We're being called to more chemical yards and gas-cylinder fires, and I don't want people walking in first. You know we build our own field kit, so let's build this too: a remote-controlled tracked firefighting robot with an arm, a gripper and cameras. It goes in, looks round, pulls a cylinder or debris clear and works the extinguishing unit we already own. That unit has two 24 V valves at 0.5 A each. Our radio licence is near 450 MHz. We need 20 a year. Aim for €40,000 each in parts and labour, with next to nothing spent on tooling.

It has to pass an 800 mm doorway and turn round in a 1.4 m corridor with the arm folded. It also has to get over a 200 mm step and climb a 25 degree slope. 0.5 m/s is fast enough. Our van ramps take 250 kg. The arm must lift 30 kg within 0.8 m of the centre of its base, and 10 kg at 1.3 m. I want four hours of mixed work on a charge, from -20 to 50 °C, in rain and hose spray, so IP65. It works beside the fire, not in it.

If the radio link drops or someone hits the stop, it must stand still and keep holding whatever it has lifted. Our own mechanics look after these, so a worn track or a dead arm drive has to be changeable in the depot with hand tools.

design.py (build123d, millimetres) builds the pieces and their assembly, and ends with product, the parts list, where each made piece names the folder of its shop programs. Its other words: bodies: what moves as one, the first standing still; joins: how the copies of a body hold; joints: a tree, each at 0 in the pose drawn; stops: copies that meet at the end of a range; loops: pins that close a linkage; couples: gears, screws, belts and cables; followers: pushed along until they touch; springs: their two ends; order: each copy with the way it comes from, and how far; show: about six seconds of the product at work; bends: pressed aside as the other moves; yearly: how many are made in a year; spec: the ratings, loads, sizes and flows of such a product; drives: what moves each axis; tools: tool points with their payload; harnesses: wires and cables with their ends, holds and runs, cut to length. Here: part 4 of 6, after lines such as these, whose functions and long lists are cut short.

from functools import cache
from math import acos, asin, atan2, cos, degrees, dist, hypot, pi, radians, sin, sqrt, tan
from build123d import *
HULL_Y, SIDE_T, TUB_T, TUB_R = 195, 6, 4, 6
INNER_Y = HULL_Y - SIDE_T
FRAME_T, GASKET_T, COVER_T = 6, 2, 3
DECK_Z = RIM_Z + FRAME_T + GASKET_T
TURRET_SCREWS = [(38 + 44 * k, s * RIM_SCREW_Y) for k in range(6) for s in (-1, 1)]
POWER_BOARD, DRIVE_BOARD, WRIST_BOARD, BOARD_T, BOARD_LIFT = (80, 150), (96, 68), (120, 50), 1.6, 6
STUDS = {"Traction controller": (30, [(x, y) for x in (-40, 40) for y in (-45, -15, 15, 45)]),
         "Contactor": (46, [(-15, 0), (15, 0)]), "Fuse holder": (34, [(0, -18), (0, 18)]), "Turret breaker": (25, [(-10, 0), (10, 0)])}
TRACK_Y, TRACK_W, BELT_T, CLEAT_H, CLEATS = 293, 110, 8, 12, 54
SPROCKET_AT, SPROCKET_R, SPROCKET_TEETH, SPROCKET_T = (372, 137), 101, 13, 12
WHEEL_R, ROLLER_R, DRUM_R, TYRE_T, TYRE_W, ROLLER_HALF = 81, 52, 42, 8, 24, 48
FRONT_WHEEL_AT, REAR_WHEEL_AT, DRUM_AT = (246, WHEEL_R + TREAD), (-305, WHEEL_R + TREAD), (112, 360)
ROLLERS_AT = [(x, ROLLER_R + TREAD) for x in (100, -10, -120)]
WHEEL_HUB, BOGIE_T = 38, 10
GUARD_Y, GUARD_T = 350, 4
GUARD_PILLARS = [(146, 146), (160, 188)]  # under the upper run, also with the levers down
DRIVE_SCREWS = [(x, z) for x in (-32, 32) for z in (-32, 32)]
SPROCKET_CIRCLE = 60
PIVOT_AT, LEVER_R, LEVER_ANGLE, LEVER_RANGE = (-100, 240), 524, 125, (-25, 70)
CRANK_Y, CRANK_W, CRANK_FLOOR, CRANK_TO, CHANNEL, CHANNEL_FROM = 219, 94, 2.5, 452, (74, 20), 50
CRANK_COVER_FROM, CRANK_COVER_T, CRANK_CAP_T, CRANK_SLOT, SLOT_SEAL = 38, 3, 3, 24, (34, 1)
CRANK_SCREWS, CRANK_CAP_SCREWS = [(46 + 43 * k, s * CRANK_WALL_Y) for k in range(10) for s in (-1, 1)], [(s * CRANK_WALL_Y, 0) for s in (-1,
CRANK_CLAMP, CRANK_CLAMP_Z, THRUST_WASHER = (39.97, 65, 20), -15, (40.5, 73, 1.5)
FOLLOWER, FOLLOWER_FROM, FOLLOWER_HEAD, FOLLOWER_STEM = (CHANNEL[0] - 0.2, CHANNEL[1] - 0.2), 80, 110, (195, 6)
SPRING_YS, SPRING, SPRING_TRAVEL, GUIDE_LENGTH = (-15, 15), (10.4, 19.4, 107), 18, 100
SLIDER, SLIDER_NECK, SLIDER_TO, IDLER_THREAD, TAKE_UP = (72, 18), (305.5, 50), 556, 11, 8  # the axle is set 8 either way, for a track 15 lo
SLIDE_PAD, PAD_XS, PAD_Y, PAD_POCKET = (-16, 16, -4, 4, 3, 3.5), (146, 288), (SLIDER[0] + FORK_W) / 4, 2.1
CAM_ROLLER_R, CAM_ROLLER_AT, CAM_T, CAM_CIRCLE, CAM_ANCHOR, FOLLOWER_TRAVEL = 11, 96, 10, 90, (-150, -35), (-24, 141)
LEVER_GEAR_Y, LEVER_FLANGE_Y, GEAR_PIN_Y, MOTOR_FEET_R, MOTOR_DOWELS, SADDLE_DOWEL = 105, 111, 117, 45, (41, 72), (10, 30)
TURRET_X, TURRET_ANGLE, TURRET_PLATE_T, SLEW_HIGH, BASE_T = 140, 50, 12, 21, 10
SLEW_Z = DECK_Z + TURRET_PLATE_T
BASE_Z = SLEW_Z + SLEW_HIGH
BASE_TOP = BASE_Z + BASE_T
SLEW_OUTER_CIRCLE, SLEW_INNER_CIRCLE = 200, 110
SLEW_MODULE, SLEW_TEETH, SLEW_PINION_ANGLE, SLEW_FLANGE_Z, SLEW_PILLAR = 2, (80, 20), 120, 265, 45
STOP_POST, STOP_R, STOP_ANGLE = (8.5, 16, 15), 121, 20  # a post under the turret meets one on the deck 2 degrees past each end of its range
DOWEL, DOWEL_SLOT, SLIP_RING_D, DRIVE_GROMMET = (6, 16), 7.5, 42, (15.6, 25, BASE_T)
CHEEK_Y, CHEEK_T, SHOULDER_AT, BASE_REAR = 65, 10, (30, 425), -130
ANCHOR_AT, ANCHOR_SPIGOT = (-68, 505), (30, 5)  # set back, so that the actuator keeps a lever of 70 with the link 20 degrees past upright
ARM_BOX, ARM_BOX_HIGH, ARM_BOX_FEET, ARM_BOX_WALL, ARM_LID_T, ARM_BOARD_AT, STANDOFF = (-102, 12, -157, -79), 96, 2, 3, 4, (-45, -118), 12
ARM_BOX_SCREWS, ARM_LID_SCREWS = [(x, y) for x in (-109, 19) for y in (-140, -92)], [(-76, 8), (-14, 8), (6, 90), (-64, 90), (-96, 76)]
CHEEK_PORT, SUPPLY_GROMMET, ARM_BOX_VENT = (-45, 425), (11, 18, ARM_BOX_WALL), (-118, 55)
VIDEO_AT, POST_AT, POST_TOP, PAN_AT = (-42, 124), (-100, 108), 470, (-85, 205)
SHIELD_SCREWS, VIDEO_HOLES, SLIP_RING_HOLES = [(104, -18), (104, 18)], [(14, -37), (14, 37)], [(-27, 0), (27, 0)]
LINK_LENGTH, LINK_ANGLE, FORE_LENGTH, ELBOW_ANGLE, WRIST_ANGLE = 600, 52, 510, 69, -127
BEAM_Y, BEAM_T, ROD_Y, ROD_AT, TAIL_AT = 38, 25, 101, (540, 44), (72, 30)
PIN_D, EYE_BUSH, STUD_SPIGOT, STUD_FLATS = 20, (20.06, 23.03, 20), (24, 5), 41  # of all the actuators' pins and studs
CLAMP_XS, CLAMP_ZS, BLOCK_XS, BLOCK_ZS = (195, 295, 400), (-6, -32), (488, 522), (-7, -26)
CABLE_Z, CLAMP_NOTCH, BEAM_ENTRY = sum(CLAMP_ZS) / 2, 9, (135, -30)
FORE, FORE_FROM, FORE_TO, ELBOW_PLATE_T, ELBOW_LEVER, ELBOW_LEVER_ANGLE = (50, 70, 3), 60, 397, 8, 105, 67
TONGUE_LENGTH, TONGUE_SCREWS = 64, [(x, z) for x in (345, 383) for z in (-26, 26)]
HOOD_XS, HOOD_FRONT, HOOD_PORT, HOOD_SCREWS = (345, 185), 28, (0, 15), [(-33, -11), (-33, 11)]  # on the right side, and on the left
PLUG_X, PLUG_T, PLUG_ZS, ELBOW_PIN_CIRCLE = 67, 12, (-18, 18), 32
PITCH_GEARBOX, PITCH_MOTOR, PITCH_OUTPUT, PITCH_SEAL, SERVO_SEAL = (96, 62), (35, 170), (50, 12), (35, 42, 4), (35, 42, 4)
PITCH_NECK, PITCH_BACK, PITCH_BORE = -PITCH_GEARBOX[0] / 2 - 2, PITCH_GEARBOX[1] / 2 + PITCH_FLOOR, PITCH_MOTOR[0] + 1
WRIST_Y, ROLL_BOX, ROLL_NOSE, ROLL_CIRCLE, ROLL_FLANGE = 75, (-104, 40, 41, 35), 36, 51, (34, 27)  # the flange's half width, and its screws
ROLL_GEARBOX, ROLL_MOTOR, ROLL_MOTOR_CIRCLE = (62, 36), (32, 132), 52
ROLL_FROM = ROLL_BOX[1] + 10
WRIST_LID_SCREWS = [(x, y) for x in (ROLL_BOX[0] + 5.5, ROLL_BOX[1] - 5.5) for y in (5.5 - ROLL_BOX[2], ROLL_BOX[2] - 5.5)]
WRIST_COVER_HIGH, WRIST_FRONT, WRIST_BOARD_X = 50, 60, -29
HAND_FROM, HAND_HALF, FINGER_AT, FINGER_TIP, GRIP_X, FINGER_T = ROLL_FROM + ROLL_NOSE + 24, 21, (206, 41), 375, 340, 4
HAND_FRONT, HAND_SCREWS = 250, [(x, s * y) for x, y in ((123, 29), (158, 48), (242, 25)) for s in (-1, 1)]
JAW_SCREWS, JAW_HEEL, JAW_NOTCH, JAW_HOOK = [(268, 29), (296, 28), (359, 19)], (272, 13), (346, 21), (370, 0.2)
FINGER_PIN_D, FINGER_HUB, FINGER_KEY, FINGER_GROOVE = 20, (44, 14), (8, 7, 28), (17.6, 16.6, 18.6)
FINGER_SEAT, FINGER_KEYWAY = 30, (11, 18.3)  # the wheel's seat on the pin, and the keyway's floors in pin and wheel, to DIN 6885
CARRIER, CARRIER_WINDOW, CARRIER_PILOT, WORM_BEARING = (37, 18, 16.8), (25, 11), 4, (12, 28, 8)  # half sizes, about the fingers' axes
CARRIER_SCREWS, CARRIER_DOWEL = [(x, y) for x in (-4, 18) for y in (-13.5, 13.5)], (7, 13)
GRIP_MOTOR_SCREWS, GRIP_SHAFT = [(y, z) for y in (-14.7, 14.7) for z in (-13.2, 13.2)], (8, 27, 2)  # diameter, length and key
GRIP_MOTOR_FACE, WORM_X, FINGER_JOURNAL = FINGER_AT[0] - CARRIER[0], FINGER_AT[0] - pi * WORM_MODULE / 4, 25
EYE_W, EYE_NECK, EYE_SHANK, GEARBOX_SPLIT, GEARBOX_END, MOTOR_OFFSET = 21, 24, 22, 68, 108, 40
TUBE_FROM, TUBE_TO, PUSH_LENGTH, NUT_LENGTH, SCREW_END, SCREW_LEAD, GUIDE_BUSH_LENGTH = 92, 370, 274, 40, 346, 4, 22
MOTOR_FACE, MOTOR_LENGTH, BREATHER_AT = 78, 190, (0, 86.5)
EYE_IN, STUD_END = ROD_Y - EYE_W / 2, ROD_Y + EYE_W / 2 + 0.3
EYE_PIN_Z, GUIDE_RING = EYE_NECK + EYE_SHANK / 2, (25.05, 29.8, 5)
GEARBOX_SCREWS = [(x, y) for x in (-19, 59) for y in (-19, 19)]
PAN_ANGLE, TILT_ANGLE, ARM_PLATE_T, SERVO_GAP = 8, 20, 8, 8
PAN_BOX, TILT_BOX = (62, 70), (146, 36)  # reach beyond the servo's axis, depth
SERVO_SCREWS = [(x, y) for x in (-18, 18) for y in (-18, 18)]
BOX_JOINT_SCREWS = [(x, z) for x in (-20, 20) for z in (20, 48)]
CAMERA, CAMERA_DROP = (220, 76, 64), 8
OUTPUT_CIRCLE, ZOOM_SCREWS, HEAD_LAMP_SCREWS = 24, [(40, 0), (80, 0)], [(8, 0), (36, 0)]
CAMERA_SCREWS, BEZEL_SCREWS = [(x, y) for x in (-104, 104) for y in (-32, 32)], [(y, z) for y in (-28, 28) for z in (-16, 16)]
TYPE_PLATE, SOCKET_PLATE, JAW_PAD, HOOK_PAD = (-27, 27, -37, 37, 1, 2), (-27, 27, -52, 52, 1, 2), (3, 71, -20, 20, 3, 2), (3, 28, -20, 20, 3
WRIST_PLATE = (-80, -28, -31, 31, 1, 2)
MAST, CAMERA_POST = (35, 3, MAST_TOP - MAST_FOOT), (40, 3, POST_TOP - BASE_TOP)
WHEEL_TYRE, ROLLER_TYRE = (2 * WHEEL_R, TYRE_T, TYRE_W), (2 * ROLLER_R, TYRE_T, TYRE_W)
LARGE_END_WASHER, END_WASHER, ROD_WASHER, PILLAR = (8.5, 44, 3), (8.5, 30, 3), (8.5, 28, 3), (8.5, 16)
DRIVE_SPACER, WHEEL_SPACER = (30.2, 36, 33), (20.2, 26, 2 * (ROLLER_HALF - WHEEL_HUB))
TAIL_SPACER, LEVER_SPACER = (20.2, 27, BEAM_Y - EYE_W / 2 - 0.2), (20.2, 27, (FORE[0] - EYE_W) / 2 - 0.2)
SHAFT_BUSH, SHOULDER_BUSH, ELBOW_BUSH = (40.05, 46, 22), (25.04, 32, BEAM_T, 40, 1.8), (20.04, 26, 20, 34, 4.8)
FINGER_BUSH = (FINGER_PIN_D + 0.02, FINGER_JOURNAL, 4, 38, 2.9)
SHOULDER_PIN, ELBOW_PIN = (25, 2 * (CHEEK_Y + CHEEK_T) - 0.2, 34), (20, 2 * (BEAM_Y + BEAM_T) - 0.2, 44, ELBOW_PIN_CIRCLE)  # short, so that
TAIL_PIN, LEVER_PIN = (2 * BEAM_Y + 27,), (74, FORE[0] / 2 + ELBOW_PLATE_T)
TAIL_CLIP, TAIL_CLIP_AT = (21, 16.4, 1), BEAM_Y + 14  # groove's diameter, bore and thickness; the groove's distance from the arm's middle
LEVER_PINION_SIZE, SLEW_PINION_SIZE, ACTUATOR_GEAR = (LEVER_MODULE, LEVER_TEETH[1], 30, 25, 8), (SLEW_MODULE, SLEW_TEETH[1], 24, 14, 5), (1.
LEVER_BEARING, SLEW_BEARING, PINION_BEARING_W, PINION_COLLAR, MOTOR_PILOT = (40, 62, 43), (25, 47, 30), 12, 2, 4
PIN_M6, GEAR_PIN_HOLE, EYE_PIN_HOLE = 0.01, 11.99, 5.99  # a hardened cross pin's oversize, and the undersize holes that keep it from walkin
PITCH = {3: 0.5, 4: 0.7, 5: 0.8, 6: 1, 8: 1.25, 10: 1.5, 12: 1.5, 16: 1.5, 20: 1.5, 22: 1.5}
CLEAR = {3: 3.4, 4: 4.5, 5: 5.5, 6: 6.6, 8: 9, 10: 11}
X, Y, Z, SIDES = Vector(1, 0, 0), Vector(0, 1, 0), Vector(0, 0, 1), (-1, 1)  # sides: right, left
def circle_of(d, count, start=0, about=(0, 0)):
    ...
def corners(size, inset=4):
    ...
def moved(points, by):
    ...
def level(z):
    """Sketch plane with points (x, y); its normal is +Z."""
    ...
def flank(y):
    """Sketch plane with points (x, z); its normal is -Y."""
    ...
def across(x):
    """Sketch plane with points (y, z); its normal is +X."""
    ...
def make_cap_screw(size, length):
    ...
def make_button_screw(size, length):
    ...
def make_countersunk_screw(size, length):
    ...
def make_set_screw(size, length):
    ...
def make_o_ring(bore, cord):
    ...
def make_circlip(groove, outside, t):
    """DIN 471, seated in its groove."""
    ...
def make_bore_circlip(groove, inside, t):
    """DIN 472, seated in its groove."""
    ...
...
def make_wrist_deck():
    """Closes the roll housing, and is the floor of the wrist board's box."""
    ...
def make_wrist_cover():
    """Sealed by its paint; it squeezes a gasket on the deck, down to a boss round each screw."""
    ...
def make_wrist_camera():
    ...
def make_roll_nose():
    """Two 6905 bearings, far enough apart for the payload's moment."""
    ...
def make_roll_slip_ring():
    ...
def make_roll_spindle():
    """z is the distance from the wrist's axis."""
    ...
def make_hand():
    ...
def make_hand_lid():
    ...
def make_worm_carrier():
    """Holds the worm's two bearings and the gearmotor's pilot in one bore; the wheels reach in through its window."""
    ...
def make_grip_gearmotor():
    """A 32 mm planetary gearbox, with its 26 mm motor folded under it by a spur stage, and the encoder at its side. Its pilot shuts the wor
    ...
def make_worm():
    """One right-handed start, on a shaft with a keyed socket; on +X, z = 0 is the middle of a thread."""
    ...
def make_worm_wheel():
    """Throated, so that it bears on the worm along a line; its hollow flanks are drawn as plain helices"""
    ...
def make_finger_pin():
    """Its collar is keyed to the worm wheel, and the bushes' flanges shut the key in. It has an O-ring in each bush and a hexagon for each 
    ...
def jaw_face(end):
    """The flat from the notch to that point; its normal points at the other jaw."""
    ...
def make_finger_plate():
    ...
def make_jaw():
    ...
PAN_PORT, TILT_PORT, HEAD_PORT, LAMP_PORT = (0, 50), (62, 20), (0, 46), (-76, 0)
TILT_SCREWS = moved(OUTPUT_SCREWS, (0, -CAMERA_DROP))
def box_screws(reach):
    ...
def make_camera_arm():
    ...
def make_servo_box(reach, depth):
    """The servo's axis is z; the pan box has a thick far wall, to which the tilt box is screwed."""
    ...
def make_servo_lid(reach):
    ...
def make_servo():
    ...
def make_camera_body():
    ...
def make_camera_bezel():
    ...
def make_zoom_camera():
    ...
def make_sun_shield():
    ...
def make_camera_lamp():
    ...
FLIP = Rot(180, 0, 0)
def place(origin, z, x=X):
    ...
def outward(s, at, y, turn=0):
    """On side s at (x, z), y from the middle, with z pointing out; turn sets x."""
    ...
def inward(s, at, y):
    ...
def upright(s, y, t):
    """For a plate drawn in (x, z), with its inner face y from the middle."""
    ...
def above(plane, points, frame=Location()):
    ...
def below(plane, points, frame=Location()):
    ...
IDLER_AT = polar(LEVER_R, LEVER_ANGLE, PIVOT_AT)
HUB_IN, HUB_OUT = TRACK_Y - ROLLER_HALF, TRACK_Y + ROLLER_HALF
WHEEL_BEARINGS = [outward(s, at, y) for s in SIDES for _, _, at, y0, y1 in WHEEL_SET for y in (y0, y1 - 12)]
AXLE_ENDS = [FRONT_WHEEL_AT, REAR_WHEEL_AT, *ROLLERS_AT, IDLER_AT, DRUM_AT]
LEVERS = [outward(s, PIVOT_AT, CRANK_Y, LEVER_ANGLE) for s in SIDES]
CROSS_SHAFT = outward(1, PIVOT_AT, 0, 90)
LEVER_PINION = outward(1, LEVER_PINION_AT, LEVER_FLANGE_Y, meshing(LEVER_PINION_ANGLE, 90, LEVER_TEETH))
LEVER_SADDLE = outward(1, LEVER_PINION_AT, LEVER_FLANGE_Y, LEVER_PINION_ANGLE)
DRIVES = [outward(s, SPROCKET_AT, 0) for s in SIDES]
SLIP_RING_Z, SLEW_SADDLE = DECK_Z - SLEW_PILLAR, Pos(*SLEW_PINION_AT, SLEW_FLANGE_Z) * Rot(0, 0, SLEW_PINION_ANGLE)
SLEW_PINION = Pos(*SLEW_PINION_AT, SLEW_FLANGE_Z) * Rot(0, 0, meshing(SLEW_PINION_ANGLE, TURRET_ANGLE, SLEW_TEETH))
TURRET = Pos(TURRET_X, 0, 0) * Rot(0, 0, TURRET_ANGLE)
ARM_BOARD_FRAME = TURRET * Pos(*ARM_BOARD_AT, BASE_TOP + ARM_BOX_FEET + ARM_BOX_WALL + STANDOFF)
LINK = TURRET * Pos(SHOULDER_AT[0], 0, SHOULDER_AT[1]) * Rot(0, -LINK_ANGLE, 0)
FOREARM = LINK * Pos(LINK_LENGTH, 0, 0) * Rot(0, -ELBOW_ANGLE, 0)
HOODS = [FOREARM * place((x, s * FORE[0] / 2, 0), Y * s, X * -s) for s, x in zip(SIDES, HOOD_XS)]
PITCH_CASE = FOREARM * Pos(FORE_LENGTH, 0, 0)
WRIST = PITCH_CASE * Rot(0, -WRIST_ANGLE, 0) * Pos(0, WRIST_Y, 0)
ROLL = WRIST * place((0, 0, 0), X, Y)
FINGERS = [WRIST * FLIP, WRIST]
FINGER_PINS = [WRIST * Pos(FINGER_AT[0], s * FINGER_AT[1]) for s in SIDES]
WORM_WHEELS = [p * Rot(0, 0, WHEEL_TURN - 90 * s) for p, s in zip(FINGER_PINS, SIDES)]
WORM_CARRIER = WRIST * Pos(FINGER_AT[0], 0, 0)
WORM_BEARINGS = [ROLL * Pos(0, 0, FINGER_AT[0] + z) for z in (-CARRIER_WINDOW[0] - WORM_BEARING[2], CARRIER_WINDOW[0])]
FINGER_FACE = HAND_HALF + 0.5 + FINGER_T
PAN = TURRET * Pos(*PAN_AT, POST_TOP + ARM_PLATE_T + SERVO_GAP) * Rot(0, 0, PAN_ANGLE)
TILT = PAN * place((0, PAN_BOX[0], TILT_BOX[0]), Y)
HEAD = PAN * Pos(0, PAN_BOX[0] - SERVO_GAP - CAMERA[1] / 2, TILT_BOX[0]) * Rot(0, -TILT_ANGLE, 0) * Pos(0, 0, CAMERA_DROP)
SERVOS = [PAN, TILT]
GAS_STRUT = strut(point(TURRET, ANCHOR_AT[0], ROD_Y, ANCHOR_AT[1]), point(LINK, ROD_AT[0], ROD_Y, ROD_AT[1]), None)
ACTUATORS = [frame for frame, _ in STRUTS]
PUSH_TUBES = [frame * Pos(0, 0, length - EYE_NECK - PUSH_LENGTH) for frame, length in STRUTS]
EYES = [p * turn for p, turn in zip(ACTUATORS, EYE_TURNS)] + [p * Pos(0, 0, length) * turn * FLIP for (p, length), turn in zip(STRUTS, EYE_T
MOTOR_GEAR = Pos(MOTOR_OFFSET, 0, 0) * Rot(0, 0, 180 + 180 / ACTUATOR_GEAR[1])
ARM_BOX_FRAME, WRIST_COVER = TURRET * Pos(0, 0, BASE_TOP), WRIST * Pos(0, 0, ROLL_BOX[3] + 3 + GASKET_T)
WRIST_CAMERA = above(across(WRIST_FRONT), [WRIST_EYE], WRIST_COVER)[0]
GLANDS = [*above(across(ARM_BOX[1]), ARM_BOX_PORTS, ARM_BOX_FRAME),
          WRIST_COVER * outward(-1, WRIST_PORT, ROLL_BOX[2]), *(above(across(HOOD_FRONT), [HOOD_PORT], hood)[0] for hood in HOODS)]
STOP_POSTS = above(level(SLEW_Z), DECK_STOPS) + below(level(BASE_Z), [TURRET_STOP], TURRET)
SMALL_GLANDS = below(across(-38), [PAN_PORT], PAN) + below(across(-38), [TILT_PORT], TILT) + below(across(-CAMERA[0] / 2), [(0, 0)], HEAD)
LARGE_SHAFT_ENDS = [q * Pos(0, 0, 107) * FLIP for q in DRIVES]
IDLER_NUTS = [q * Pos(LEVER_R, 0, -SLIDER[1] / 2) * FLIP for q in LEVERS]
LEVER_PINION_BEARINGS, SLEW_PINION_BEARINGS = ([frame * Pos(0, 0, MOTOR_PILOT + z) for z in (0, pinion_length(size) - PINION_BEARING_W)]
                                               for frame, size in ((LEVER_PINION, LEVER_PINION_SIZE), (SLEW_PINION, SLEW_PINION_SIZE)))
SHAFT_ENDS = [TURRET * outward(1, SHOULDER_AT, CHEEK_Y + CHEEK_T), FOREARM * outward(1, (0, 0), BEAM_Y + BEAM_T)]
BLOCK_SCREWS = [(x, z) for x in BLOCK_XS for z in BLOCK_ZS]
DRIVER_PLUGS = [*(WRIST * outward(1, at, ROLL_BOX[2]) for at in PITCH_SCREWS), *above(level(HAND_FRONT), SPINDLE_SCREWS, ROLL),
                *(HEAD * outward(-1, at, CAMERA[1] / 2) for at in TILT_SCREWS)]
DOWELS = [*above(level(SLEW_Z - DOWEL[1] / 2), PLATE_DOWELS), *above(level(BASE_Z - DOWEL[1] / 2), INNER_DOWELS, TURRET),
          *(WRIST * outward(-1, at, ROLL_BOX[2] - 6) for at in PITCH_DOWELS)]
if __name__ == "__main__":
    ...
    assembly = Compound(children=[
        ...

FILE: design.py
        *[upright(s, HULL_Y, BOGIE_T) * make_bogie_plate() for s in SIDES],  # Bogie plate
        *[upright(s, HULL_Y, BOGIE_T) * make_drum_bracket() for s in SIDES],  # Drum bracket
        *[inward(s, at, INNER_Y) * make_ring(8.4, 16, 1.6) for s in SIDES for at in SIDE_SCREWS],  # Bogie washer
        *[inward(s, at, INNER_Y - 1.6) * make_cap_screw(8, 16) for s in SIDES for at in SIDE_SCREWS],  # Bogie screw
        *[outward(s, FRONT_WHEEL_AT, 0) * make_axle(WHEEL_HUB) for s in SIDES],  # Front axle
        *[outward(s, at, 0) * make_axle(2 * ROLLER_HALF) for s in SIDES for at in (REAR_WHEEL_AT, *ROLLERS_AT, DRUM_AT)],  # Axle
        *[outward(s, IDLER_AT, 0, LEVER_ANGLE) * make_idler_axle() for s in SIDES],  # Idler axle
        *[p * make_ring(21, 37, 3) for p in IDLER_NUTS],  # Idler washer
        *[p * Pos(0, 0, 3) * make_nut(20, 30, 10) for p in IDLER_NUTS],  # Idler nut
        *[p * place((SLIDER_TO, 0, 0), X, Y) * make_cap_screw(8, 40) for p in LEVERS],  # Draw screw
        *[p * make_road_wheel() for s in SIDES for p in (outward(s, FRONT_WHEEL_AT, HUB_OUT - WHEEL_HUB), inward(s, REAR_WHEEL_AT, HUB_IN + WHEEL_HUB), outward(s, REAR_WHEEL_AT, HUB_OUT - WHEEL_HUB))],  # Road wheel
        *[outward(s, at, y) * make_tube(*WHEEL_TYRE) for s in SIDES for at, y in ((FRONT_WHEEL_AT, HUB_OUT - TYRE_W), (REAR_WHEEL_AT, HUB_IN), (REAR_WHEEL_AT, HUB_OUT - TYRE_W))],  # Wheel tyre
        *[outward(s, at, TRACK_Y) * make_roller() for s in SIDES for at in (*ROLLERS_AT, IDLER_AT)],  # Roller
        *[outward(s, at, y) * make_tube(*ROLLER_TYRE) for s in SIDES for at in (*ROLLERS_AT, IDLER_AT) for y in (HUB_IN, HUB_OUT - TYRE_W)],  # Roller tyre
        *[outward(s, DRUM_AT, TRACK_Y) * make_drum() for s in SIDES],  # Drum
        *[p * make_ring(20, 27, 12) for p in WHEEL_BEARINGS],  # Wheel bearing inner
        *[p * make_ring(27.4, 42, 12) for p in WHEEL_BEARINGS],  # Wheel bearing outer
        *[outward(s, REAR_WHEEL_AT, HUB_IN + WHEEL_HUB) * make_ring(*WHEEL_SPACER) for s in SIDES],  # Wheel spacer
        *[outward(s, at, HUB_OUT + 0.05) * make_circlip(19, 24.4, 1.2) for s in SIDES for at in AXLE_ENDS],  # Axle circlip
        *[upright(s, GUARD_Y, GUARD_T) * make_side_guard() for s in SIDES],  # Side guard
        *[outward(s, at, HULL_Y) * make_guard_pillar() for s in SIDES for at in GUARD_PILLARS],  # Guard pillar
        *[inward(s, at, INNER_Y) * make_cap_screw(8, 20) for s in SIDES for at in GUARD_PILLARS],  # Pillar screw
        *[outward(s, at, GUARD_Y + GUARD_T) * make_button_screw(8, 16) for s in SIDES for at in GUARD_PILLARS],  # Side guard screw
        *[p * Pos(0, 0, TRACK_Y - SPROCKET_T / 2) * make_sprocket() for p in DRIVES],  # Sprocket
        *[q * make_button_screw(8, 20) for p in DRIVES for q in above(level(TRACK_Y + SPROCKET_T / 2), circle_of(SPROCKET_CIRCLE, 6), p)],  # Sprocket screw
        *[p * make_drive_shaft() for p in DRIVES],  # Drive shaft
        *[p * Pos(11, 0, 145) * make_key(8, 7, 50) for p in DRIVES],  # Drive key
        *[p * Pos(0, 0, HULL_Y) * make_drive_housing() for p in DRIVES],  # Drive housing
        *[q * make_cap_screw(8, 30) for p in DRIVES for q in above(level(HULL_Y + 10), DRIVE_SCREWS, p)],  # Drive housing screw
        *[p * Pos(0, 0, HULL_Y + z) * make_ring(30, 40, 16) for p in DRIVES for z in (0, 49)],  # Drive bearing inner
        *[p * Pos(0, 0, HULL_Y + z) * make_ring(40.4, 62, 16) for p in DRIVES for z in (0, 49)],  # Drive bearing outer
        *[p * Pos(0, 0, HULL_Y + 66) * make_ring(36, 62, 7) for p in DRIVES],  # Drive seal
        *[p * Pos(0, 0, HULL_Y + 16) * make_ring(*DRIVE_SPACER) for p in DRIVES],  # Drive spacer
        *[p * Pos(0, 0, INNER_Y) * make_traction_gearmotor() for p in DRIVES],  # Traction gearmotor
        *[p * Pos(0, 0, INNER_Y) * make_traction_output() for p in DRIVES],  # Traction output

        *[upright(s, HULL_Y, CAM_T) * Pos(*PIVOT_AT) * make_cam() for s in SIDES],  # Cam
        *[inward(s, PIVOT_AT, INNER_Y) * make_shaft_housing() for s in SIDES],  # Shaft housing
        *[inward(s, at, INNER_Y - 8) * make_cap_screw(8, 22) for s in SIDES for at in CAM_SCREWS],  # Cam screw
        *[outward(s, PIVOT_AT, INNER_Y - 30) * make_bush(*SHAFT_BUSH) for s in SIDES],  # Shaft bush
        *[inward(s, PIVOT_AT, HULL_Y - 0.5) * make_ring(CRANK_CLAMP[0], 52, 7) for s in SIDES],  # Shaft seal
        CROSS_SHAFT * make_cross_shaft(),  # Cross shaft-1
        CROSS_SHAFT * Pos(0, 0, LEVER_GEAR_Y) * make_lever_gear(),  # Lever gear-1
        CROSS_SHAFT * place((-30, 0, GEAR_PIN_Y), X, Y) * make_rod(12 + PIN_M6, 60),  # Gear pin-1
        LEVER_SADDLE * make_flange_gearmotor(90, 84, 190, 20, LEVER_BEARING[1], LEVER_PINION_SIZE[3], 8),  # Lever gearmotor-1
        LEVER_PINION * make_motor_shaft(LEVER_PINION_SIZE[3], 20, 60, LEVER_PINION_SIZE[4], -0.06),  # Lever motor shaft-1
        LEVER_PINION * Pos(0, 0, MOTOR_PILOT) * make_sleeve_pinion(LEVER_PINION_SIZE, LEVER_BEARING),  # Lever pinion-1
        *[p * make_ring(LEVER_BEARING[0], 48, PINION_BEARING_W) for p in LEVER_PINION_BEARINGS],  # Lever pinion bearing inner
        *[p * make_ring(48.4, LEVER_BEARING[1], PINION_BEARING_W) for p in LEVER_PINION_BEARINGS],  # Lever pinion bearing outer
        LEVER_SADDLE * make_lever_motor_saddle(),  # Lever motor saddle-1
        *[outward(1, at, HULL_Y) * make_cap_screw(8, 100) for at in LEVER_FEET],  # Lever motor screw
        *[inward(1, at, HULL_Y) * make_rod(*SADDLE_DOWEL) for at in LEVER_DOWELS],  # Lever motor dowel
        *[outward(s, PIVOT_AT, HULL_Y) * make_ring(*THRUST_WASHER) for s in SIDES],  # Thrust washer
        *[p * Pos(0, 0, CRANK_CLAMP_Z) * make_crank_clamp() for p in LEVERS],  # Crank clamp
        *[p * make_crank() for p in LEVERS],  # Crank
        *[p * Pos(0, 0, -CHANNEL[1] / 2 - SLOT_SEAL[1]) * make_slot_seal() for p in LEVERS],  # Slot seal
        *[p * Pos(0, 0, CHANNEL[1] / 2) * make_crank_cover() for p in LEVERS],  # Crank cover
        *[q * make_countersunk_screw(3, 10) for p in LEVERS for q in above(level(CHANNEL[1] / 2 + CRANK_COVER_T), CRANK_SCREWS, p)],  # Crank cover screw
        *[p * across(CRANK_TO).location * make_crank_cap() for p in LEVERS],  # Crank cap
        *[q * make_button_screw(4, 12) for p in LEVERS for q in above(across(CRANK_TO + CRANK_CAP_T), CRANK_CAP_SCREWS, p)],  # Crank cap screw
        *[p * make_follower() for p in LEVERS],  # Follower
        *[p * Pos(CAM_ROLLER_AT, 0, -FOLLOWER[1] / 2) * FLIP * make_cam_roller() for p in LEVERS],  # Cam roller
        *[p * place((FOLLOWER_FROM, y, 0), X, Y) * make_rod(10, GUIDE_LENGTH) for p in LEVERS for y in SPRING_YS],  # Spring guide
        *[p * place((FOLLOWER_HEAD, y, 0), X, Y) * make_ring(*SPRING) for p in LEVERS for y in SPRING_YS],  # Tension spring
        *[p * make_slider() for p in LEVERS],  # Slider
        *[p * pad.location * make_flat(*SLIDE_PAD) for p in LEVERS for pad in SLIDE_PADS],  # Slide pad
        *[p * make_ring(*LARGE_END_WASHER) for p in LARGE_SHAFT_ENDS],  # Large end washer
        *[p * make_ring(*END_WASHER) for p in SHAFT_ENDS],  # End washer
        *[p * Pos(0, 0, 3) * make_button_screw(8, 16) for p in LARGE_SHAFT_ENDS + SHAFT_ENDS],  # End screw

        Pos(0, 0, DECK_Z) * make_turret_plate(),  # Turret plate-1
        *[p * make_cap_screw(6, 20) for p in above(level(SLEW_Z), TURRET_SCREWS)],  # Turret plate screw
        Pos(TURRET_X, 0, SLEW_Z) * make_slew_outer(),  # Slewing bearing outer-1
        TURRET * Pos(0, 0, SLEW_Z) * make_slew_inner(),  # Slewing bearing inner-1
        *[p * make_cap_screw(8, 20) for p in above(level(SLEW_Z + 10), circle_of(SLEW_OUTER_CIRCLE, 12, 15, (TURRET_X, 0)))],  # Slewing bearing screw
        *[p * make_rod(*DOWEL) for p in DOWELS],  # Dowel
        TURRET * Pos(0, 0, SLEW_Z + 1) * make_slew_gear(),  # Slew gear-1
        SLEW_SADDLE * make_flange_gearmotor(62, 54, 150, 10, SLEW_BEARING[1], SLEW_PINION_SIZE[3], CLEAR[8]),  # Slew gearmotor-1
        SLEW_PINION * make_motor_shaft(SLEW_PINION_SIZE[3], 20, 45, SLEW_PINION_SIZE[4], -0.06),  # Slew motor shaft-1
        SLEW_PINION * Pos(0, 0, MOTOR_PILOT) * make_sleeve_pinion(SLEW_PINION_SIZE, SLEW_BEARING),  # Slew pinion-1
        *[p * make_ring(SLEW_BEARING[0], 32, PINION_BEARING_W) for p in SLEW_PINION_BEARINGS],  # Slew pinion bearing inner
        *[p * make_ring(32.4, SLEW_BEARING[1], PINION_BEARING_W) for p in SLEW_PINION_BEARINGS],  # Slew pinion bearing outer
        SLEW_SADDLE * make_slew_motor_saddle(),  # Slew motor saddle-1
        *[p * make_ring(*PILLAR, SLEW_PILLAR) for p in above(level(SLIP_RING_Z), SLIP_RING_FEET)],  # Slew pillar
        *[p * make_cap_screw(8, 80) for p in below(level(SLEW_FLANGE_Z - 10), SLEW_FEET)],  # Slew motor screw
        *[p * make_ring(*STOP_POST) for p in STOP_POSTS],  # Stop post
        *[p * Pos(0, 0, STOP_POST[2]) * make_button_screw(8, 25) for p in STOP_POSTS],  # Stop post screw
        Pos(TURRET_X, 0, SLIP_RING_Z - 5) * make_slip_ring_bar(),  # Slip ring bar-1
        *[p * make_cap_screw(8, 60) for p in below(level(SLIP_RING_Z - 5), SLIP_RING_FEET)],  # Slip ring bar screw
        Pos(TURRET_X, 0, SLIP_RING_Z) * make_slip_ring(),  # Slip ring stator-1
        TURRET * Pos(0, 0, SLIP_RING_Z + 26) * make_rod(15.9, BASE_TOP + 3 - SLIP_RING_Z - 26),  # Slip ring rotor-1
        TURRET * Pos(0, 0, BASE_Z) * make_grommet(*DRIVE_GROMMET),  # Slip ring grommet-1
        *[p * make_cap_screw(4, 8) for p in above(level(SLIP_RING_Z + 3), moved(SLIP_RING_HOLES, (TURRET_X, 0)))],  # Slip ring screw
        TURRET * Pos(0, 0, BASE_Z) * make_turret_base(),  # Turret base-1
        *[p * make_button_screw(8, 50) for p in above(level(BASE_TOP), circle_of(SLEW_INNER_CIRCLE, 8, 22.5), TURRET)],  # Turret screw
        *[TURRET * upright(s, CHEEK_Y, CHEEK_T) * make_cheek() for s in SIDES],  # Cheek
        *[TURRET * outward(s, ANCHOR_AT, 0) * make_anchor_boss() for s in SIDES],  # Anchor boss
        *[TURRET * outward(s, ANCHOR_AT, 0) * make_anchor_stud() for s in SIDES],  # Anchor stud
        *[TURRET * outward(s, ANCHOR_AT, STUD_END) * make_anchor_cap() for s in SIDES],  # Anchor cap
        *[TURRET * outward(s, ANCHOR_AT, STUD_END + 7) * make_cap_screw(8, 20) for s in SIDES],  # Anchor screw
        ARM_BOX_FRAME * make_arm_box(),  # Arm box-1
        *[p * make_insert(4, 5, 6) for p in above(flank(ARM_BOX[2] - GASKET_T), ARM_LID_SCREWS, ARM_BOX_FRAME)],  # Lid insert
        ARM_BOX_FRAME * flank(ARM_BOX[2]).location * make_box_gasket(arm_box_side, *ARM_LID_SCREWS),  # Arm box gasket-1
        ARM_BOX_FRAME * flank(ARM_BOX[2] - GASKET_T).location * make_arm_box_lid(),  # Arm box lid-1
        *[p * make_button_screw(4, 10) for p in above(flank(ARM_BOX[2] - GASKET_T - ARM_LID_T), ARM_LID_SCREWS, ARM_BOX_FRAME)],  # Arm lid screw
        *[p * make_nut(3, 5.5, STANDOFF) for p in below(level(0), corners(DRIVE_BOARD), ARM_BOARD_FRAME)],  # Standoff
        *[p * make_button_screw(3, 8) for p in above(level(BOARD_T), corners(DRIVE_BOARD), ARM_BOARD_FRAME) + below(level(ARM_BOX_FEET), ARM_BOARD_SCREWS, ARM_BOX_FRAME)],  # Standoff screw
        *[p * make_button_screw(4, 12) for p in above(level(ARM_BOX_FEET + ARM_BOX_WALL), ARM_BOX_SCREWS, ARM_BOX_FRAME)],  # Arm box screw
        ARM_BOX_FRAME * inward(1, SUPPLY_PORT, ARM_BOX[3]) * make_grommet(*SUPPLY_GROMMET),  # Grommet-1
        *[p * make_gland(16, 9) for p in GLANDS[1:4]],  # Large gland
        *[p * make_gland(16, 7) for p in GLANDS[::4]],  # Tight gland
        *[p * Pos(0, 0, -3) * FLIP * make_nut(16, 24, 8) for p in GLANDS],  # Gland nut
        *[p * make_gland(12, 6.1) for p in SMALL_GLANDS],  # Small gland
        TURRET * Pos(*VIDEO_AT, BASE_TOP) * make_video_encoder(),  # Video encoder-1
        *[p * make_cap_screw(4, 12) for p in above(level(BASE_TOP + 5), VIDEO_SCREWS, TURRET)],  # Video encoder screw
        TURRET * Pos(0, 0, BASE_TOP) * make_cable_shield(),  # Cable shield-1
        *[p * make_button_screw(4, 10) for p in above(level(BASE_TOP + 2), SHIELD_SCREWS, TURRET)],  # Cable shield screw
        TURRET * inward(-1, SHOULDER_AT, CHEEK_Y + CHEEK_T) * make_pin(*SHOULDER_PIN),  # Shoulder pin-1

        LINK * make_beam(-1),  # Right beam-1
        LINK * make_beam(1),  # Left beam-1

        *[LINK * inward(s, (0, 0), BEAM_Y + BEAM_T) * make_bush(*SHOULDER_BUSH) for s in SIDES],  # Shoulder bush
        LINK * make_cross_block(),  # Cross block-1
        *[LINK * outward(s, at, BEAM_Y + BEAM_T) * make_button_screw(6, 35) for s in SIDES for at in BLOCK_SCREWS],  # Cross block screw
        *[LINK * inward(s, (x, CABLE_Z), BEAM_Y + 0.8 * BEAM_T) * make_cable_clamp() for s in SIDES for x in CLAMP_XS],  # Cable clamp
        *[LINK * outward(s, (x, z), BEAM_Y + BEAM_T) * make_button_screw(5, 16) for s in SIDES for x in CLAMP_XS for z in CLAMP_ZS],  # Cable clamp screw
        *[LINK * outward(s, ROD_AT, 0) * make_rod_stud() for s in SIDES],  # Rod stud
        *[LINK * outward(s, ROD_AT, STUD_END) * make_ring(*ROD_WASHER) for s in SIDES],  # Rod washer
        *[LINK * outward(s, ROD_AT, STUD_END + 3) * make_cap_screw(8, 16) for s in SIDES],  # Rod screw
        LINK * outward(1, TAIL_AT, 0) * make_plain_pin(*TAIL_PIN),  # Tail pin-1
        LINK * outward(-1, TAIL_AT, TAIL_CLIP_AT + 0.05) * make_bore_circlip(*TAIL_CLIP),  # Tail pin circlip-1
        *[LINK * outward(s, TAIL_AT, EYE_W / 2 + 0.1) * make_ring(*TAIL_SPACER) for s in SIDES],  # Tail spacer
        LINK * inward(-1, (LINK_LENGTH, 0), BEAM_Y + BEAM_T) * make_pin(*ELBOW_PIN),  # Elbow pin-1
        *[LINK * outward(-1, at, BEAM_Y + BEAM_T + 4) * make_button_screw(4, 12) for at in ELBOW_PIN_SCREWS],  # Elbow pin screw
        *[p * make_eye(True) for p in EYES[:2]],  # Tail eye
        *[p * place((0, -25, EYE_PIN_Z), Y) * make_rod(6 + PIN_M6, 50) for p in ACTUATORS],  # Tail eye pin
        *[p * make_eye(False) for p in EYES[2:]],  # Rod eye
        *[p * flank(10).location * make_ring(*EYE_BUSH) for p in EYES],  # Eye bush
        *[p * make_gear_cover() for p in ACTUATORS],  # Gear cover
        *[p * make_gear_case() for p in ACTUATORS],  # Gear case
        *[q * make_cap_screw(5, 55) for p in ACTUATORS for q in below(level(EYE_NECK), GEARBOX_SCREWS, p)],  # Gear case screw
        *[p * outward(1, BREATHER_AT, 25) * make_vent(6, 10, 5, 7) for p in ACTUATORS],  # Breather
        *[p * Pos(MOTOR_OFFSET, 0, MOTOR_FACE) * make_small_gearmotor((42, 70), (40, MOTOR_LENGTH), tuple(MOTOR_SCREWS), 4) for p in ACTUATORS],  # Actuator gearmotor
        *[p * MOTOR_GEAR * Pos(0, 0, MOTOR_FACE) * FLIP * make_motor_shaft(12, 18, 24, 4) for p in ACTUATORS],  # Actuator motor shaft
        *[q * make_cap_screw(4, 12) for p in ACTUATORS for q in below(level(GEARBOX_SPLIT + 4.5), moved(MOTOR_SCREWS, (MOTOR_OFFSET, 0)), p)],  # Actuator motor screw
        *[p * q * Pos(0, 0, 54) * make_pinion(*ACTUATOR_GEAR) for p in ACTUATORS for q in (Location(), MOTOR_GEAR)],  # Actuator gear
        *[p * make_lead_screw() for p in ACTUATORS],  # Lead screw
        *[p * Pos(3.5, 0, 60) * make_key(4, 4, 10) for p in ACTUATORS],  # Lead screw key
        *[p * Pos(0, 0, 49) * make_nut(10, 16, 5) for p in ACTUATORS],  # Lead screw lock nut
        *[p * Pos(0, 0, z) * make_ring(12, 26, 4.5) for p in ACTUATORS for z in (66, 85.5)],  # Thrust bearing shaft ring
        *[p * Pos(0, 0, z) * make_ring(13, 26, 4.5) for p in ACTUATORS for z in (70.5, 81)],  # Thrust bearing housing ring
        *[p * Pos(0, 0, 75) * make_ring(12.06, 14.03, 6) for p in ACTUATORS],  # Lead screw bush
        *[p * Pos(0, 0, -NUT_LENGTH) * make_screw_nut() for p in PUSH_TUBES],  # Lead screw nut
        *[p * make_push_tube() for p in PUSH_TUBES],  # Push tube
        *[p * make_ring(*GUIDE_RING) for p in PUSH_TUBES],  # Guide ring
        ACTUATORS[0] * make_outer_tube(),  # Shoulder tube-1
        ACTUATORS[1] * make_outer_tube(),  # Elbow tube-1
        *[p * Pos(0, 0, TUBE_TO) * make_guide_bush() for p in ACTUATORS],  # Guide bush
        *[p * Pos(0, 0, TUBE_TO + 3) * make_ring(25, 30, 4) for p in ACTUATORS],  # Wiper
        GAS_STRUT[0] * make_gas_spring(),  # Gas spring body-1
        GAS_STRUT[0] * Pos(0, 0, GAS_STRUT[1]) * FLIP * make_gas_spring_rod(),  # Gas spring rod-1

        FOREARM * make_forearm(),  # Forearm-1
        FOREARM * across(PLUG_X).location * make_forearm_plug(),  # Forearm plug-1
        *[FOREARM * outward(s, at, FORE[0] / 2 + ELBOW_PLATE_T) * make_button_screw(5, 20) for s in SIDES for at in PLUG_SCREWS],  # Forearm plug screw
        *[FOREARM * upright(s, FORE[0] / 2, ELBOW_PLATE_T) * make_elbow_plate() for s in SIDES],  # Elbow plate
        FOREARM * outward(1, (0, 0), 0) * make_elbow_hub(),  # Elbow hub-1
        *[FOREARM * inward(s, (0, 0), FORE[0] / 2 + ELBOW_PLATE_T) * make_bush(*ELBOW_BUSH) for s in SIDES],  # Elbow bush
        FOREARM * outward(1, ELBOW_EYE, 0) * make_plain_pin(*LEVER_PIN),  # Lever pin-1
        *[FOREARM * outward(s, ELBOW_EYE, FORE[0] / 2 + ELBOW_PLATE_T + 0.05) * make_circlip(19, 24.4, 1.2) for s in SIDES],  # Lever pin circlip
        *[FOREARM * outward(s, ELBOW_EYE, EYE_W / 2 + 0.1) * make_ring(*LEVER_SPACER) for s in SIDES],  # Lever spacer
        *[p * make_cable_hood() for p in HOODS],  # Cable hood
        *[q * make_button_screw(3, 8) for p in HOODS for q in above(level(5), HOOD_SCREWS, p)],  # Hood screw
        PITCH_CASE * make_pitch_case(),  # Pitch case-1
        *[FOREARM * outward(s, at, FORE[0] / 2) * make_button_screw(5, 16) for s in SIDES for at in TONGUE_SCREWS],  # Tongue screw
        PITCH_CASE * make_pitch_gearmotor(),  # Pitch gearmotor-1
        WRIST * outward(1, (0, 0), -ROLL_BOX[2]) * make_output_flange(PITCH_OUTPUT[0], WRIST_Y - ROLL_BOX[2] - PITCH_GEARBOX[1] / 2 + PITCH_OUTPUT[1], PITCH_SCREWS, 6, PITCH_DOWELS),  # Pitch output-1
        *[PITCH_CASE * outward(-1, at, PITCH_BACK) * make_button_screw(8, 20) for at in PITCH_MOTOR_SCREWS],  # Pitch motor screw
        PITCH_CASE * outward(-1, (0, 0), PITCH_BACK) * make_pitch_cap(),  # Pitch cap-1
        PITCH_CASE * across(PITCH_NECK - PITCH_SEAL[2]).location * make_ring(*PITCH_SEAL),  # Pitch seal-1

        WRIST * make_roll_housing(),  # Roll housing-1
        WRIST * flank(-ROLL_BOX[2]).location * make_flat(*WRIST_PLATE),  # Wrist plate-1
        *[WRIST * inward(-1, at, ROLL_BOX[2] - 6) * make_button_screw(6, 16) for at in PITCH_SCREWS],  # Wrist screw
        *[p * make_set_screw(6, 6) for p in DRIVER_PLUGS],  # Driver plug
        WRIST * Pos(0, 0, ROLL_BOX[3]) * make_wrist_deck(),  # Wrist deck-1
        WRIST_COVER * Pos(0, 0, -GASKET_T) * make_box_gasket(wrist_side, *WRIST_LID_SCREWS),  # Wrist gasket-1
        WRIST_COVER * make_wrist_cover(),  # Wrist cover-1
        *[p * make_cap_screw(4, 60) for p in above(level(WRIST_COVER_HIGH - 4.5), WRIST_LID_SCREWS, WRIST_COVER)],  # Wrist cover screw
        WRIST_CAMERA * make_wrist_camera(),  # Wrist camera-1
        WRIST_CAMERA * Pos(0, 0, -3) * FLIP * make_nut(16, 24, 8),  # Wrist camera nut-1
        below(across(WRIST_FRONT), [RING_PORT], WRIST_COVER)[0] * make_grommet(3.5, 6, 3),  # Wrist grommet-1
        ROLL * Pos(0, 0, ROLL_BOX[1]) * FLIP * make_small_gearmotor(ROLL_GEARBOX, ROLL_MOTOR, ROLL_MOTOR_SCREWS, 5),  # Roll gearmotor-1
        ROLL * Pos(0, 0, ROLL_BOX[1]) * make_motor_shaft(12, 18, 44, 4),  # Roll motor shaft-1
        ROLL * Pos(0, 0, ROLL_BOX[1]) * make_roll_flange(),  # Roll flange-1
        *[p * make_cap_screw(5, 12) for p in above(level(ROLL_FROM - 5.5), ROLL_MOTOR_SCREWS, ROLL)],  # Roll motor screw
        *[p * make_button_screw(5, 20) for p in above(level(ROLL_FROM), ROLL_FLANGE_SCREWS, ROLL)],  # Roll flange screw
        ROLL * Pos(0, 0, ROLL_FROM) * make_roll_nose(),  # Roll nose-1
        *[ROLL * Pos(0, 0, ROLL_FROM + z) * make_ring(25, 33.4, 9) for z in (0, ROLL_NOSE - 9)],  # Roll bearing inner
        *[ROLL * Pos(0, 0, ROLL_FROM + z) * make_ring(33.8, 42, 9) for z in (0, ROLL_NOSE - 9)],  # Roll bearing outer
        ROLL * Pos(0, 0, ROLL_FROM + ROLL_NOSE) * make_roll_slip_ring(),  # Roll slip ring stator-1
        ROLL * Pos(0, 0, ROLL_FROM + ROLL_NOSE + 0.5) * make_ring(28.1, 39, 11.5),  # Roll slip ring rotor-1
        *[p * make_cap_screw(4, 55) for p in above(level(ROLL_FROM + ROLL_NOSE + 12), ROLL_SCREWS, ROLL)],  # Roll nose screw
        ROLL * make_roll_spindle(),  # Roll spindle-1
        ROLL * Pos(0, 0, ROLL_FROM - 1.25) * make_circlip(23.9, 29.9, 1.2),  # Roll circlip-1
        ROLL * Pos(*HAND_PORT, HAND_FROM - 7) * make_ring(4, 5.4, 13),  # Gripper cable bush-1
        PAN * inward(1, HEAD_PORT, PAN_BOX[0] + 5) * make_ring(11, 13.9, 15),  # Head cable bush-1
        WRIST * make_hand(),  # Gripper housing-1
        *[p * make_button_screw(5, 12) for p in above(level(HAND_FROM + 6), SPINDLE_SCREWS, ROLL)],  # Gripper screw
        WRIST * Pos(0, 0, HAND_HALF - 4) * make_hand_lid(),  # Gripper lid-1
        *[p * make_countersunk_screw(4, 12) for p in above(level(HAND_HALF), HAND_SCREWS, WRIST)],  # Gripper lid screw
        WORM_CARRIER * make_worm_carrier(),  # Worm carrier-1
        *[p * make_button_screw(5, 10) for p in below(level(-HAND_HALF), CARRIER_SCREWS, WORM_CARRIER)],  # Carrier screw
        WORM_CARRIER * Pos(*CARRIER_DOWEL, -HAND_HALF) * make_rod(6, 10),  # Carrier dowel-1
        WRIST * make_grip_gearmotor(),  # Grip gearmotor-1
        ROLL * Pos(0, 0, GRIP_MOTOR_FACE) * make_motor_shaft(GRIP_SHAFT[0], 3.5, *GRIP_SHAFT[1:], -0.06),  # Grip motor shaft-1
        *[p * make_cap_screw(4, 12) for p in below(across(GRIP_MOTOR_FACE - 4), GRIP_MOTOR_SCREWS, WRIST)],  # Grip motor screw
        ROLL * Pos(0, 0, WORM_X) * make_worm(),  # Worm-1
        *[p * make_ring(WORM_BEARING[0], 18, WORM_BEARING[2]) for p in WORM_BEARINGS],  # Worm bearing inner
        *[p * make_ring(18.4, *WORM_BEARING[1:]) for p in WORM_BEARINGS],  # Worm bearing outer
        *[p * make_worm_wheel() for p in WORM_WHEELS],  # Worm wheel
        *[p * make_finger_pin() for p in WORM_WHEELS],  # Finger pin
        *[p * Pos(FINGER_KEYWAY[0], 0, 0) * make_square_ended_key(*FINGER_KEY) for p in WORM_WHEELS],  # Finger key
        *[p * q * Pos(0, 0, sum(FINGER_GROOVE[1:]) / 2) * make_o_ring(17, 1.5) for p in FINGER_PINS for q in (FLIP, Location())],  # Finger seal
        *[p * q * Pos(0, 0, HAND_HALF - 4) * make_bush(*FINGER_BUSH) for p in FINGER_PINS for q in (FLIP, Location())],  # Finger bush
        *[p * Pos(0, 0, z) * make_finger_plate() for p in FINGERS for z in (-FINGER_FACE, FINGER_FACE - FINGER_T)],  # Finger plate
        *[p * q * Pos(0, 0, FINGER_FACE) * make_ring(8.4, 24, 2) for p in FINGER_PINS for q in (FLIP, Location())],  # Pivot washer
        *[p * q * Pos(0, 0, FINGER_FACE + 2) * make_button_screw(8, 16) for p in FINGER_PINS for q in (FLIP, Location())],  # Pivot screw
        *[p * make_jaw() for p in FINGERS],  # Jaw
        *[q * make_button_screw(5, 12) for p in FINGERS for q in below(level(-FINGER_FACE), JAW_SCREWS, p) + above(level(FINGER_FACE), JAW_SCREWS, p)],  # Plate screw
        *[p * jaw_face(JAW_HEEL).location * make_flat(*JAW_PAD) for p in FINGERS],  # Jaw pad
        *[p * jaw_face(JAW_HOOK).location * make_flat(*HOOK_PAD) for p in FINGERS],  # Hook pad

        TURRET * Pos(*POST_AT, BASE_TOP) * make_tube(*CAMERA_POST),  # Camera post-1
        TURRET * Pos(0, 0, POST_TOP) * make_camera_arm(),  # Camera arm-1
        PAN * make_servo_box(*PAN_BOX),  # Pan box-1
        TILT * make_servo_box(*TILT_BOX),  # Tilt box-1
        PAN * Pos(0, 0, PAN_BOX[1]) * make_servo_lid(PAN_BOX[0]),  # Pan lid-1
        TILT * Pos(0, 0, TILT_BOX[1]) * make_servo_lid(TILT_BOX[0]),  # Tilt lid-1
        *[q * make_button_screw(4, 10) for p, (reach, depth) in zip(SERVOS, (PAN_BOX, TILT_BOX)) for q in above(level(depth + 3), box_screws(reach), p)],  # Servo lid screw
        *[p * make_button_screw(5, 12) for p in above(level(5), [(x, TILT_BOX[0] - z) for x, z in BOX_JOINT_SCREWS], TILT)],  # Tilt box screw
        *[p * Pos(0, 0, 5) * make_servo() for p in SERVOS],  # Camera servo
        *[p * Pos(0, 0, -SERVO_GAP) * FLIP * make_output_flange(SERVO_SEAL[0], SERVO_GAP + 9, OUTPUT_SCREWS, 5) for p in (PAN, TILT * Rot(0, 0, -TILT_ANGLE))],  # Servo output
        *[p * make_ring(*SERVO_SEAL) for p in SERVOS],  # Servo seal
        *[q * make_button_screw(4, 12) for p in SERVOS for q in below(level(0), SERVO_SCREWS, p)],  # Servo screw
        *[p * make_button_screw(5, 16) for p in below(level(-SERVO_GAP - ARM_PLATE_T), OUTPUT_SCREWS, PAN)],  # Pan screw
        HEAD * make_camera_body(),  # Camera body-1
        *[HEAD * inward(1, at, CAMERA[1] / 2 - 4) * make_button_screw(5, 12) for at in TILT_SCREWS],  # Tilt screw
        HEAD * place((CAMERA[0] / 2 - 3, 0, 0), X, Y) * make_rod(44, 3),  # Camera window-1
        HEAD * across(CAMERA[0] / 2).location * make_camera_bezel(),  # Camera bezel-1
        *[p * make_button_screw(3, 6) for p in above(across(CAMERA[0] / 2 + 2), BEZEL_SCREWS, HEAD)],  # Bezel screw
        HEAD * make_zoom_camera(),  # Zoom camera-1
        *[p * make_button_screw(4, 10) for p in below(level(-CAMERA[2] / 2), ZOOM_SCREWS, HEAD)],  # Zoom camera screw
        HEAD * Pos(0, 0, CAMERA[2] / 2) * make_sun_shield(),  # Sun shield-1
        *[p * make_button_screw(4, 10) for p in above(level(CAMERA[2] / 2 + 2), CAMERA_SCREWS, HEAD)],  # Sun shield screw
        HEAD * Pos(0, 0, CAMERA[2] / 2 + 2) * make_camera_lamp(),  # Camera lamp-1
        HEAD * Pos(*LAMP_PORT, CAMERA[2] / 2) * make_grommet(3.5, 6, 2),  # Lamp grommet-1
        *[p * make_button_screw(4, 8) for p in below(level(CAMERA[2] / 2), HEAD_LAMP_SCREWS, HEAD)],  # Camera lamp screw
    ])


# ---------------------------------------------------------------- product
SHEET, PLATE, STEEL, C45, CRMO = "aluminium 5052-H32", "aluminium 6061-T6", "structural steel S355", "steel C45", "alloy steel 42CrMo4"
STAINLESS, BRONZE = "stainless steel 304", "phosphor bronze"
RED, GREY, WHITE, OLIVE, BRIGHT, ZINC, BLACK = "#b3231a paint", "#8f9094 paint", "#efece4 paint", "#6b6158 paint", "aluminium", "zinc steel", "blackened steel"
ORANGE, HARD_ANODISED, HARD_CHROME = "#e2562c paint", "#55565a aluminium", "#45464a chrome"
MADE = {
    (SHEET, RED): "Tub, Right side, Left side, Bulkhead, Equipment plate, Battery tray, Battery bridge, Mast bracket, Top frame, Nose cover, Mid cover, Rear cover, Pan lid, Tilt lid",
    (SHEET, GREY): "Cable shield", (SHEET, WHITE): "Sun shield, Camera bezel, Aerial strip, Socket plate", (SHEET, OLIVE): "Wrist deck", (SHEET, ORANGE): "Arm box lid",
    (SHEET, BRIGHT): "Type plate, Wrist plate, Badge, Socket guard, Battery clamp, Slip ring bar",
    (PLATE, RED): "Mast, Mast cap, Turret plate, Right beam, Left beam, Cross block, Forearm, Elbow plate, Elbow hub, Pitch case, Pitch cap, Pan box, Tilt box",
    (PLATE, WHITE): "Aerial frame, Camera body", (PLATE, OLIVE): "Roll housing, Gripper housing, Gripper lid",
    (PLATE, "#9a8672 paint"): "Jaw", (PLATE, "#2a2a2c paint"): "Shoulder tube", (PLATE, "#77787a paint"): "Road wheel, Roller",
    (PLATE, BRIGHT): "Drum, Guard pillar, Drive housing, Drive spacer, Shaft housing, Lever motor saddle, Slew motor saddle, Slew pillar, Anchor cap, Gear cover, Gear case, Elbow tube, Tail spacer, Lever spacer, "
                     "Wheel spacer, Forearm plug, Roll flange, Roll nose",
    ("aluminium 7075-T6", HARD_ANODISED): "Crank", (PLATE, HARD_ANODISED): "Crank cover",
    (STEEL, GREY): "Bogie plate, Drum bracket, Front axle, Axle, Side guard", (STEEL, RED): "Turret base, Cheek, Anchor boss, Camera post, Camera arm",
    (STEEL, ZINC): "Sprocket, Large end washer, End washer, Rod washer, Stop post", (STEEL, "#9a8672 paint"): "Finger plate", (STEEL, HARD_CHROME): "Push tube",
    (C45, BLACK): "Cross shaft, Lever gear, Slew gear, Worm carrier", (C45, ZINC): "Slider", ("case-hardening steel 16MnCr5", BLACK): "Lever pinion, Slew pinion, Actuator gear",
    (CRMO, ZINC): "Idler axle, Drive shaft, Shoulder pin, Anchor stud, Rod stud, Tail pin, Lever pin, Roll spindle, Finger pin, Tail eye, Rod eye", (CRMO, RED): "Elbow pin",
    ("wear steel 450 HB", ZINC): "Cam",
    (BRONZE, "bronze"): "Shaft bush, Shoulder bush, Elbow bush, Finger bush, Guide bush, Guide ring, Follower",
    ("foam", "black rubber"): "Deck gasket, Nose gasket, Arm box gasket, Wrist gasket",  # closed-cell silicone sponge
    ("rubber NR", "black rubber"): "Wheel tyre, Roller tyre, Jaw pad, Hook pad", ("rubber NBR", "black rubber"): "Slot seal",
    ("PA12", ORANGE): "Arm box", ("PA12", RED): "Cable hood", ("PA12", "#57504b paint"): "Wrist cover",
    ("acetal (POM)", "black plastic"): "Cable clamp, Slide pad, Crank cap, Thrust washer",
    ("FR4", "green"): "Power board, Drive board, Wrist board",
}
STANDARD = {
    "ISO7380 M3x6": "Socket guard screw, Bezel screw", "ISO7380 M3x8": "Hood screw, Standoff screw", "ISO7380 M4x8": "Camera lamp screw, Mast cap screw", "ISO10642 M3x10": "Crank cover screw", "ISO10642 M4x12": "Gripper lid screw",
    "ISO7380 M4x10": "Cable shield screw, Servo lid screw, Zoom camera screw, Sun shield screw, Arm lid screw",
    "ISO7380 M4x12": "Driving camera screw, Servo screw, Arm box screw, Elbow pin screw, Crank cap screw", "ISO4026 M6x6": "Driver plug",
    "ISO7380 M5x10": "Cover screw, Carrier screw", "ISO7380 M5x12": "Gripper screw, Plate screw, Tilt box screw, Tilt screw",
    "ISO7380 M5x16": "Cable clamp screw, Tongue screw, Pan screw", "ISO7380 M5x20": "Forearm plug screw, Roll flange screw", "ISO7380 M6x16": "Wrist screw", "ISO7380 M6x35": "Cross block screw",
    "ISO7380 M8x16": "Side guard screw, End screw, Pivot screw", "ISO7380 M8x20": "Sprocket screw, Pitch motor screw", "ISO7380 M8x25": "Stop post screw", "ISO7380 M8x50": "Turret screw",
    "ISO4762 M3x12": "Board screw", "ISO4762 M4x8": "Unit screw, Slip ring screw", "ISO4762 M4x12": "Actuator motor screw, Video encoder screw, Grip motor screw",
    "ISO4762 M4x55": "Roll nose screw", "ISO4762 M4x60": "Wrist cover screw", "ISO4762 M5x12": "Roll motor screw", "ISO4762 M5x55": "Gear case screw", "ISO4762 M6x20": "Turret plate screw",
    "ISO4762 M8x16": "Bogie screw, Rod screw", "ISO4762 M8x20": "Pillar screw, Slewing bearing screw, Anchor screw", "ISO4762 M8x22": "Cam screw", "ISO4762 M8x30": "Drive housing screw",
    "ISO4762 M8x40": "Draw screw", "ISO4762 M8x60": "Slip ring bar screw", "ISO4762 M8x80": "Slew motor screw", "ISO4762 M8x100": "Lever motor screw",
    "GLAND M16": "Large gland, Tight gland", "GLAND M12": "Small gland", "ROD M6x170": "Battery rod", "ISO4032 M6": "Terminal nut", "ISO7040 M6": "Battery nut", "ISO4032 M8": "Aerial nut",
    "ISO4035 M20x1.5": "Idler nut", "ISO4035 M16x1.5": "Socket nut, Wrist camera nut, Gland nut, Aerial base nut", "ISO4035 M12x1.5": "Vent nut", "ISO4035 M10x1": "Lead screw lock nut",
    "ISO7089 M8": "Bogie washer, Aerial washer", "ISO7089 M20": "Idler washer", "ORING 17x1.5": "Finger seal", "INSERT M4x6": "Lid insert",
    "ISO2338 10x100": "Spring guide", "ISO2338 10x30": "Lever motor dowel", "ISO2338 6x16": "Dowel", "ISO2338 6x10": "Carrier dowel",
    "BEARING 6004": "Wheel bearing inner, Wheel bearing outer", "BEARING 6005": "Slew pinion bearing inner, Slew pinion bearing outer",  # sealed on both sides
}


def thread(d, start, end, male=False, pitch=None):
    return {"male": male, "d": d, "pitch": pitch or PITCH[d], "from": list(start), "to": list(end)}


def tapped(d, points, z0, z1, male=False):
    return [thread(d, (x, y, z0), (x, y, z1), male) for x, y in points]


def studs(name):
    high, points = STUDS[name]
    return tapped(6, points, high + 3, high + 13, True)
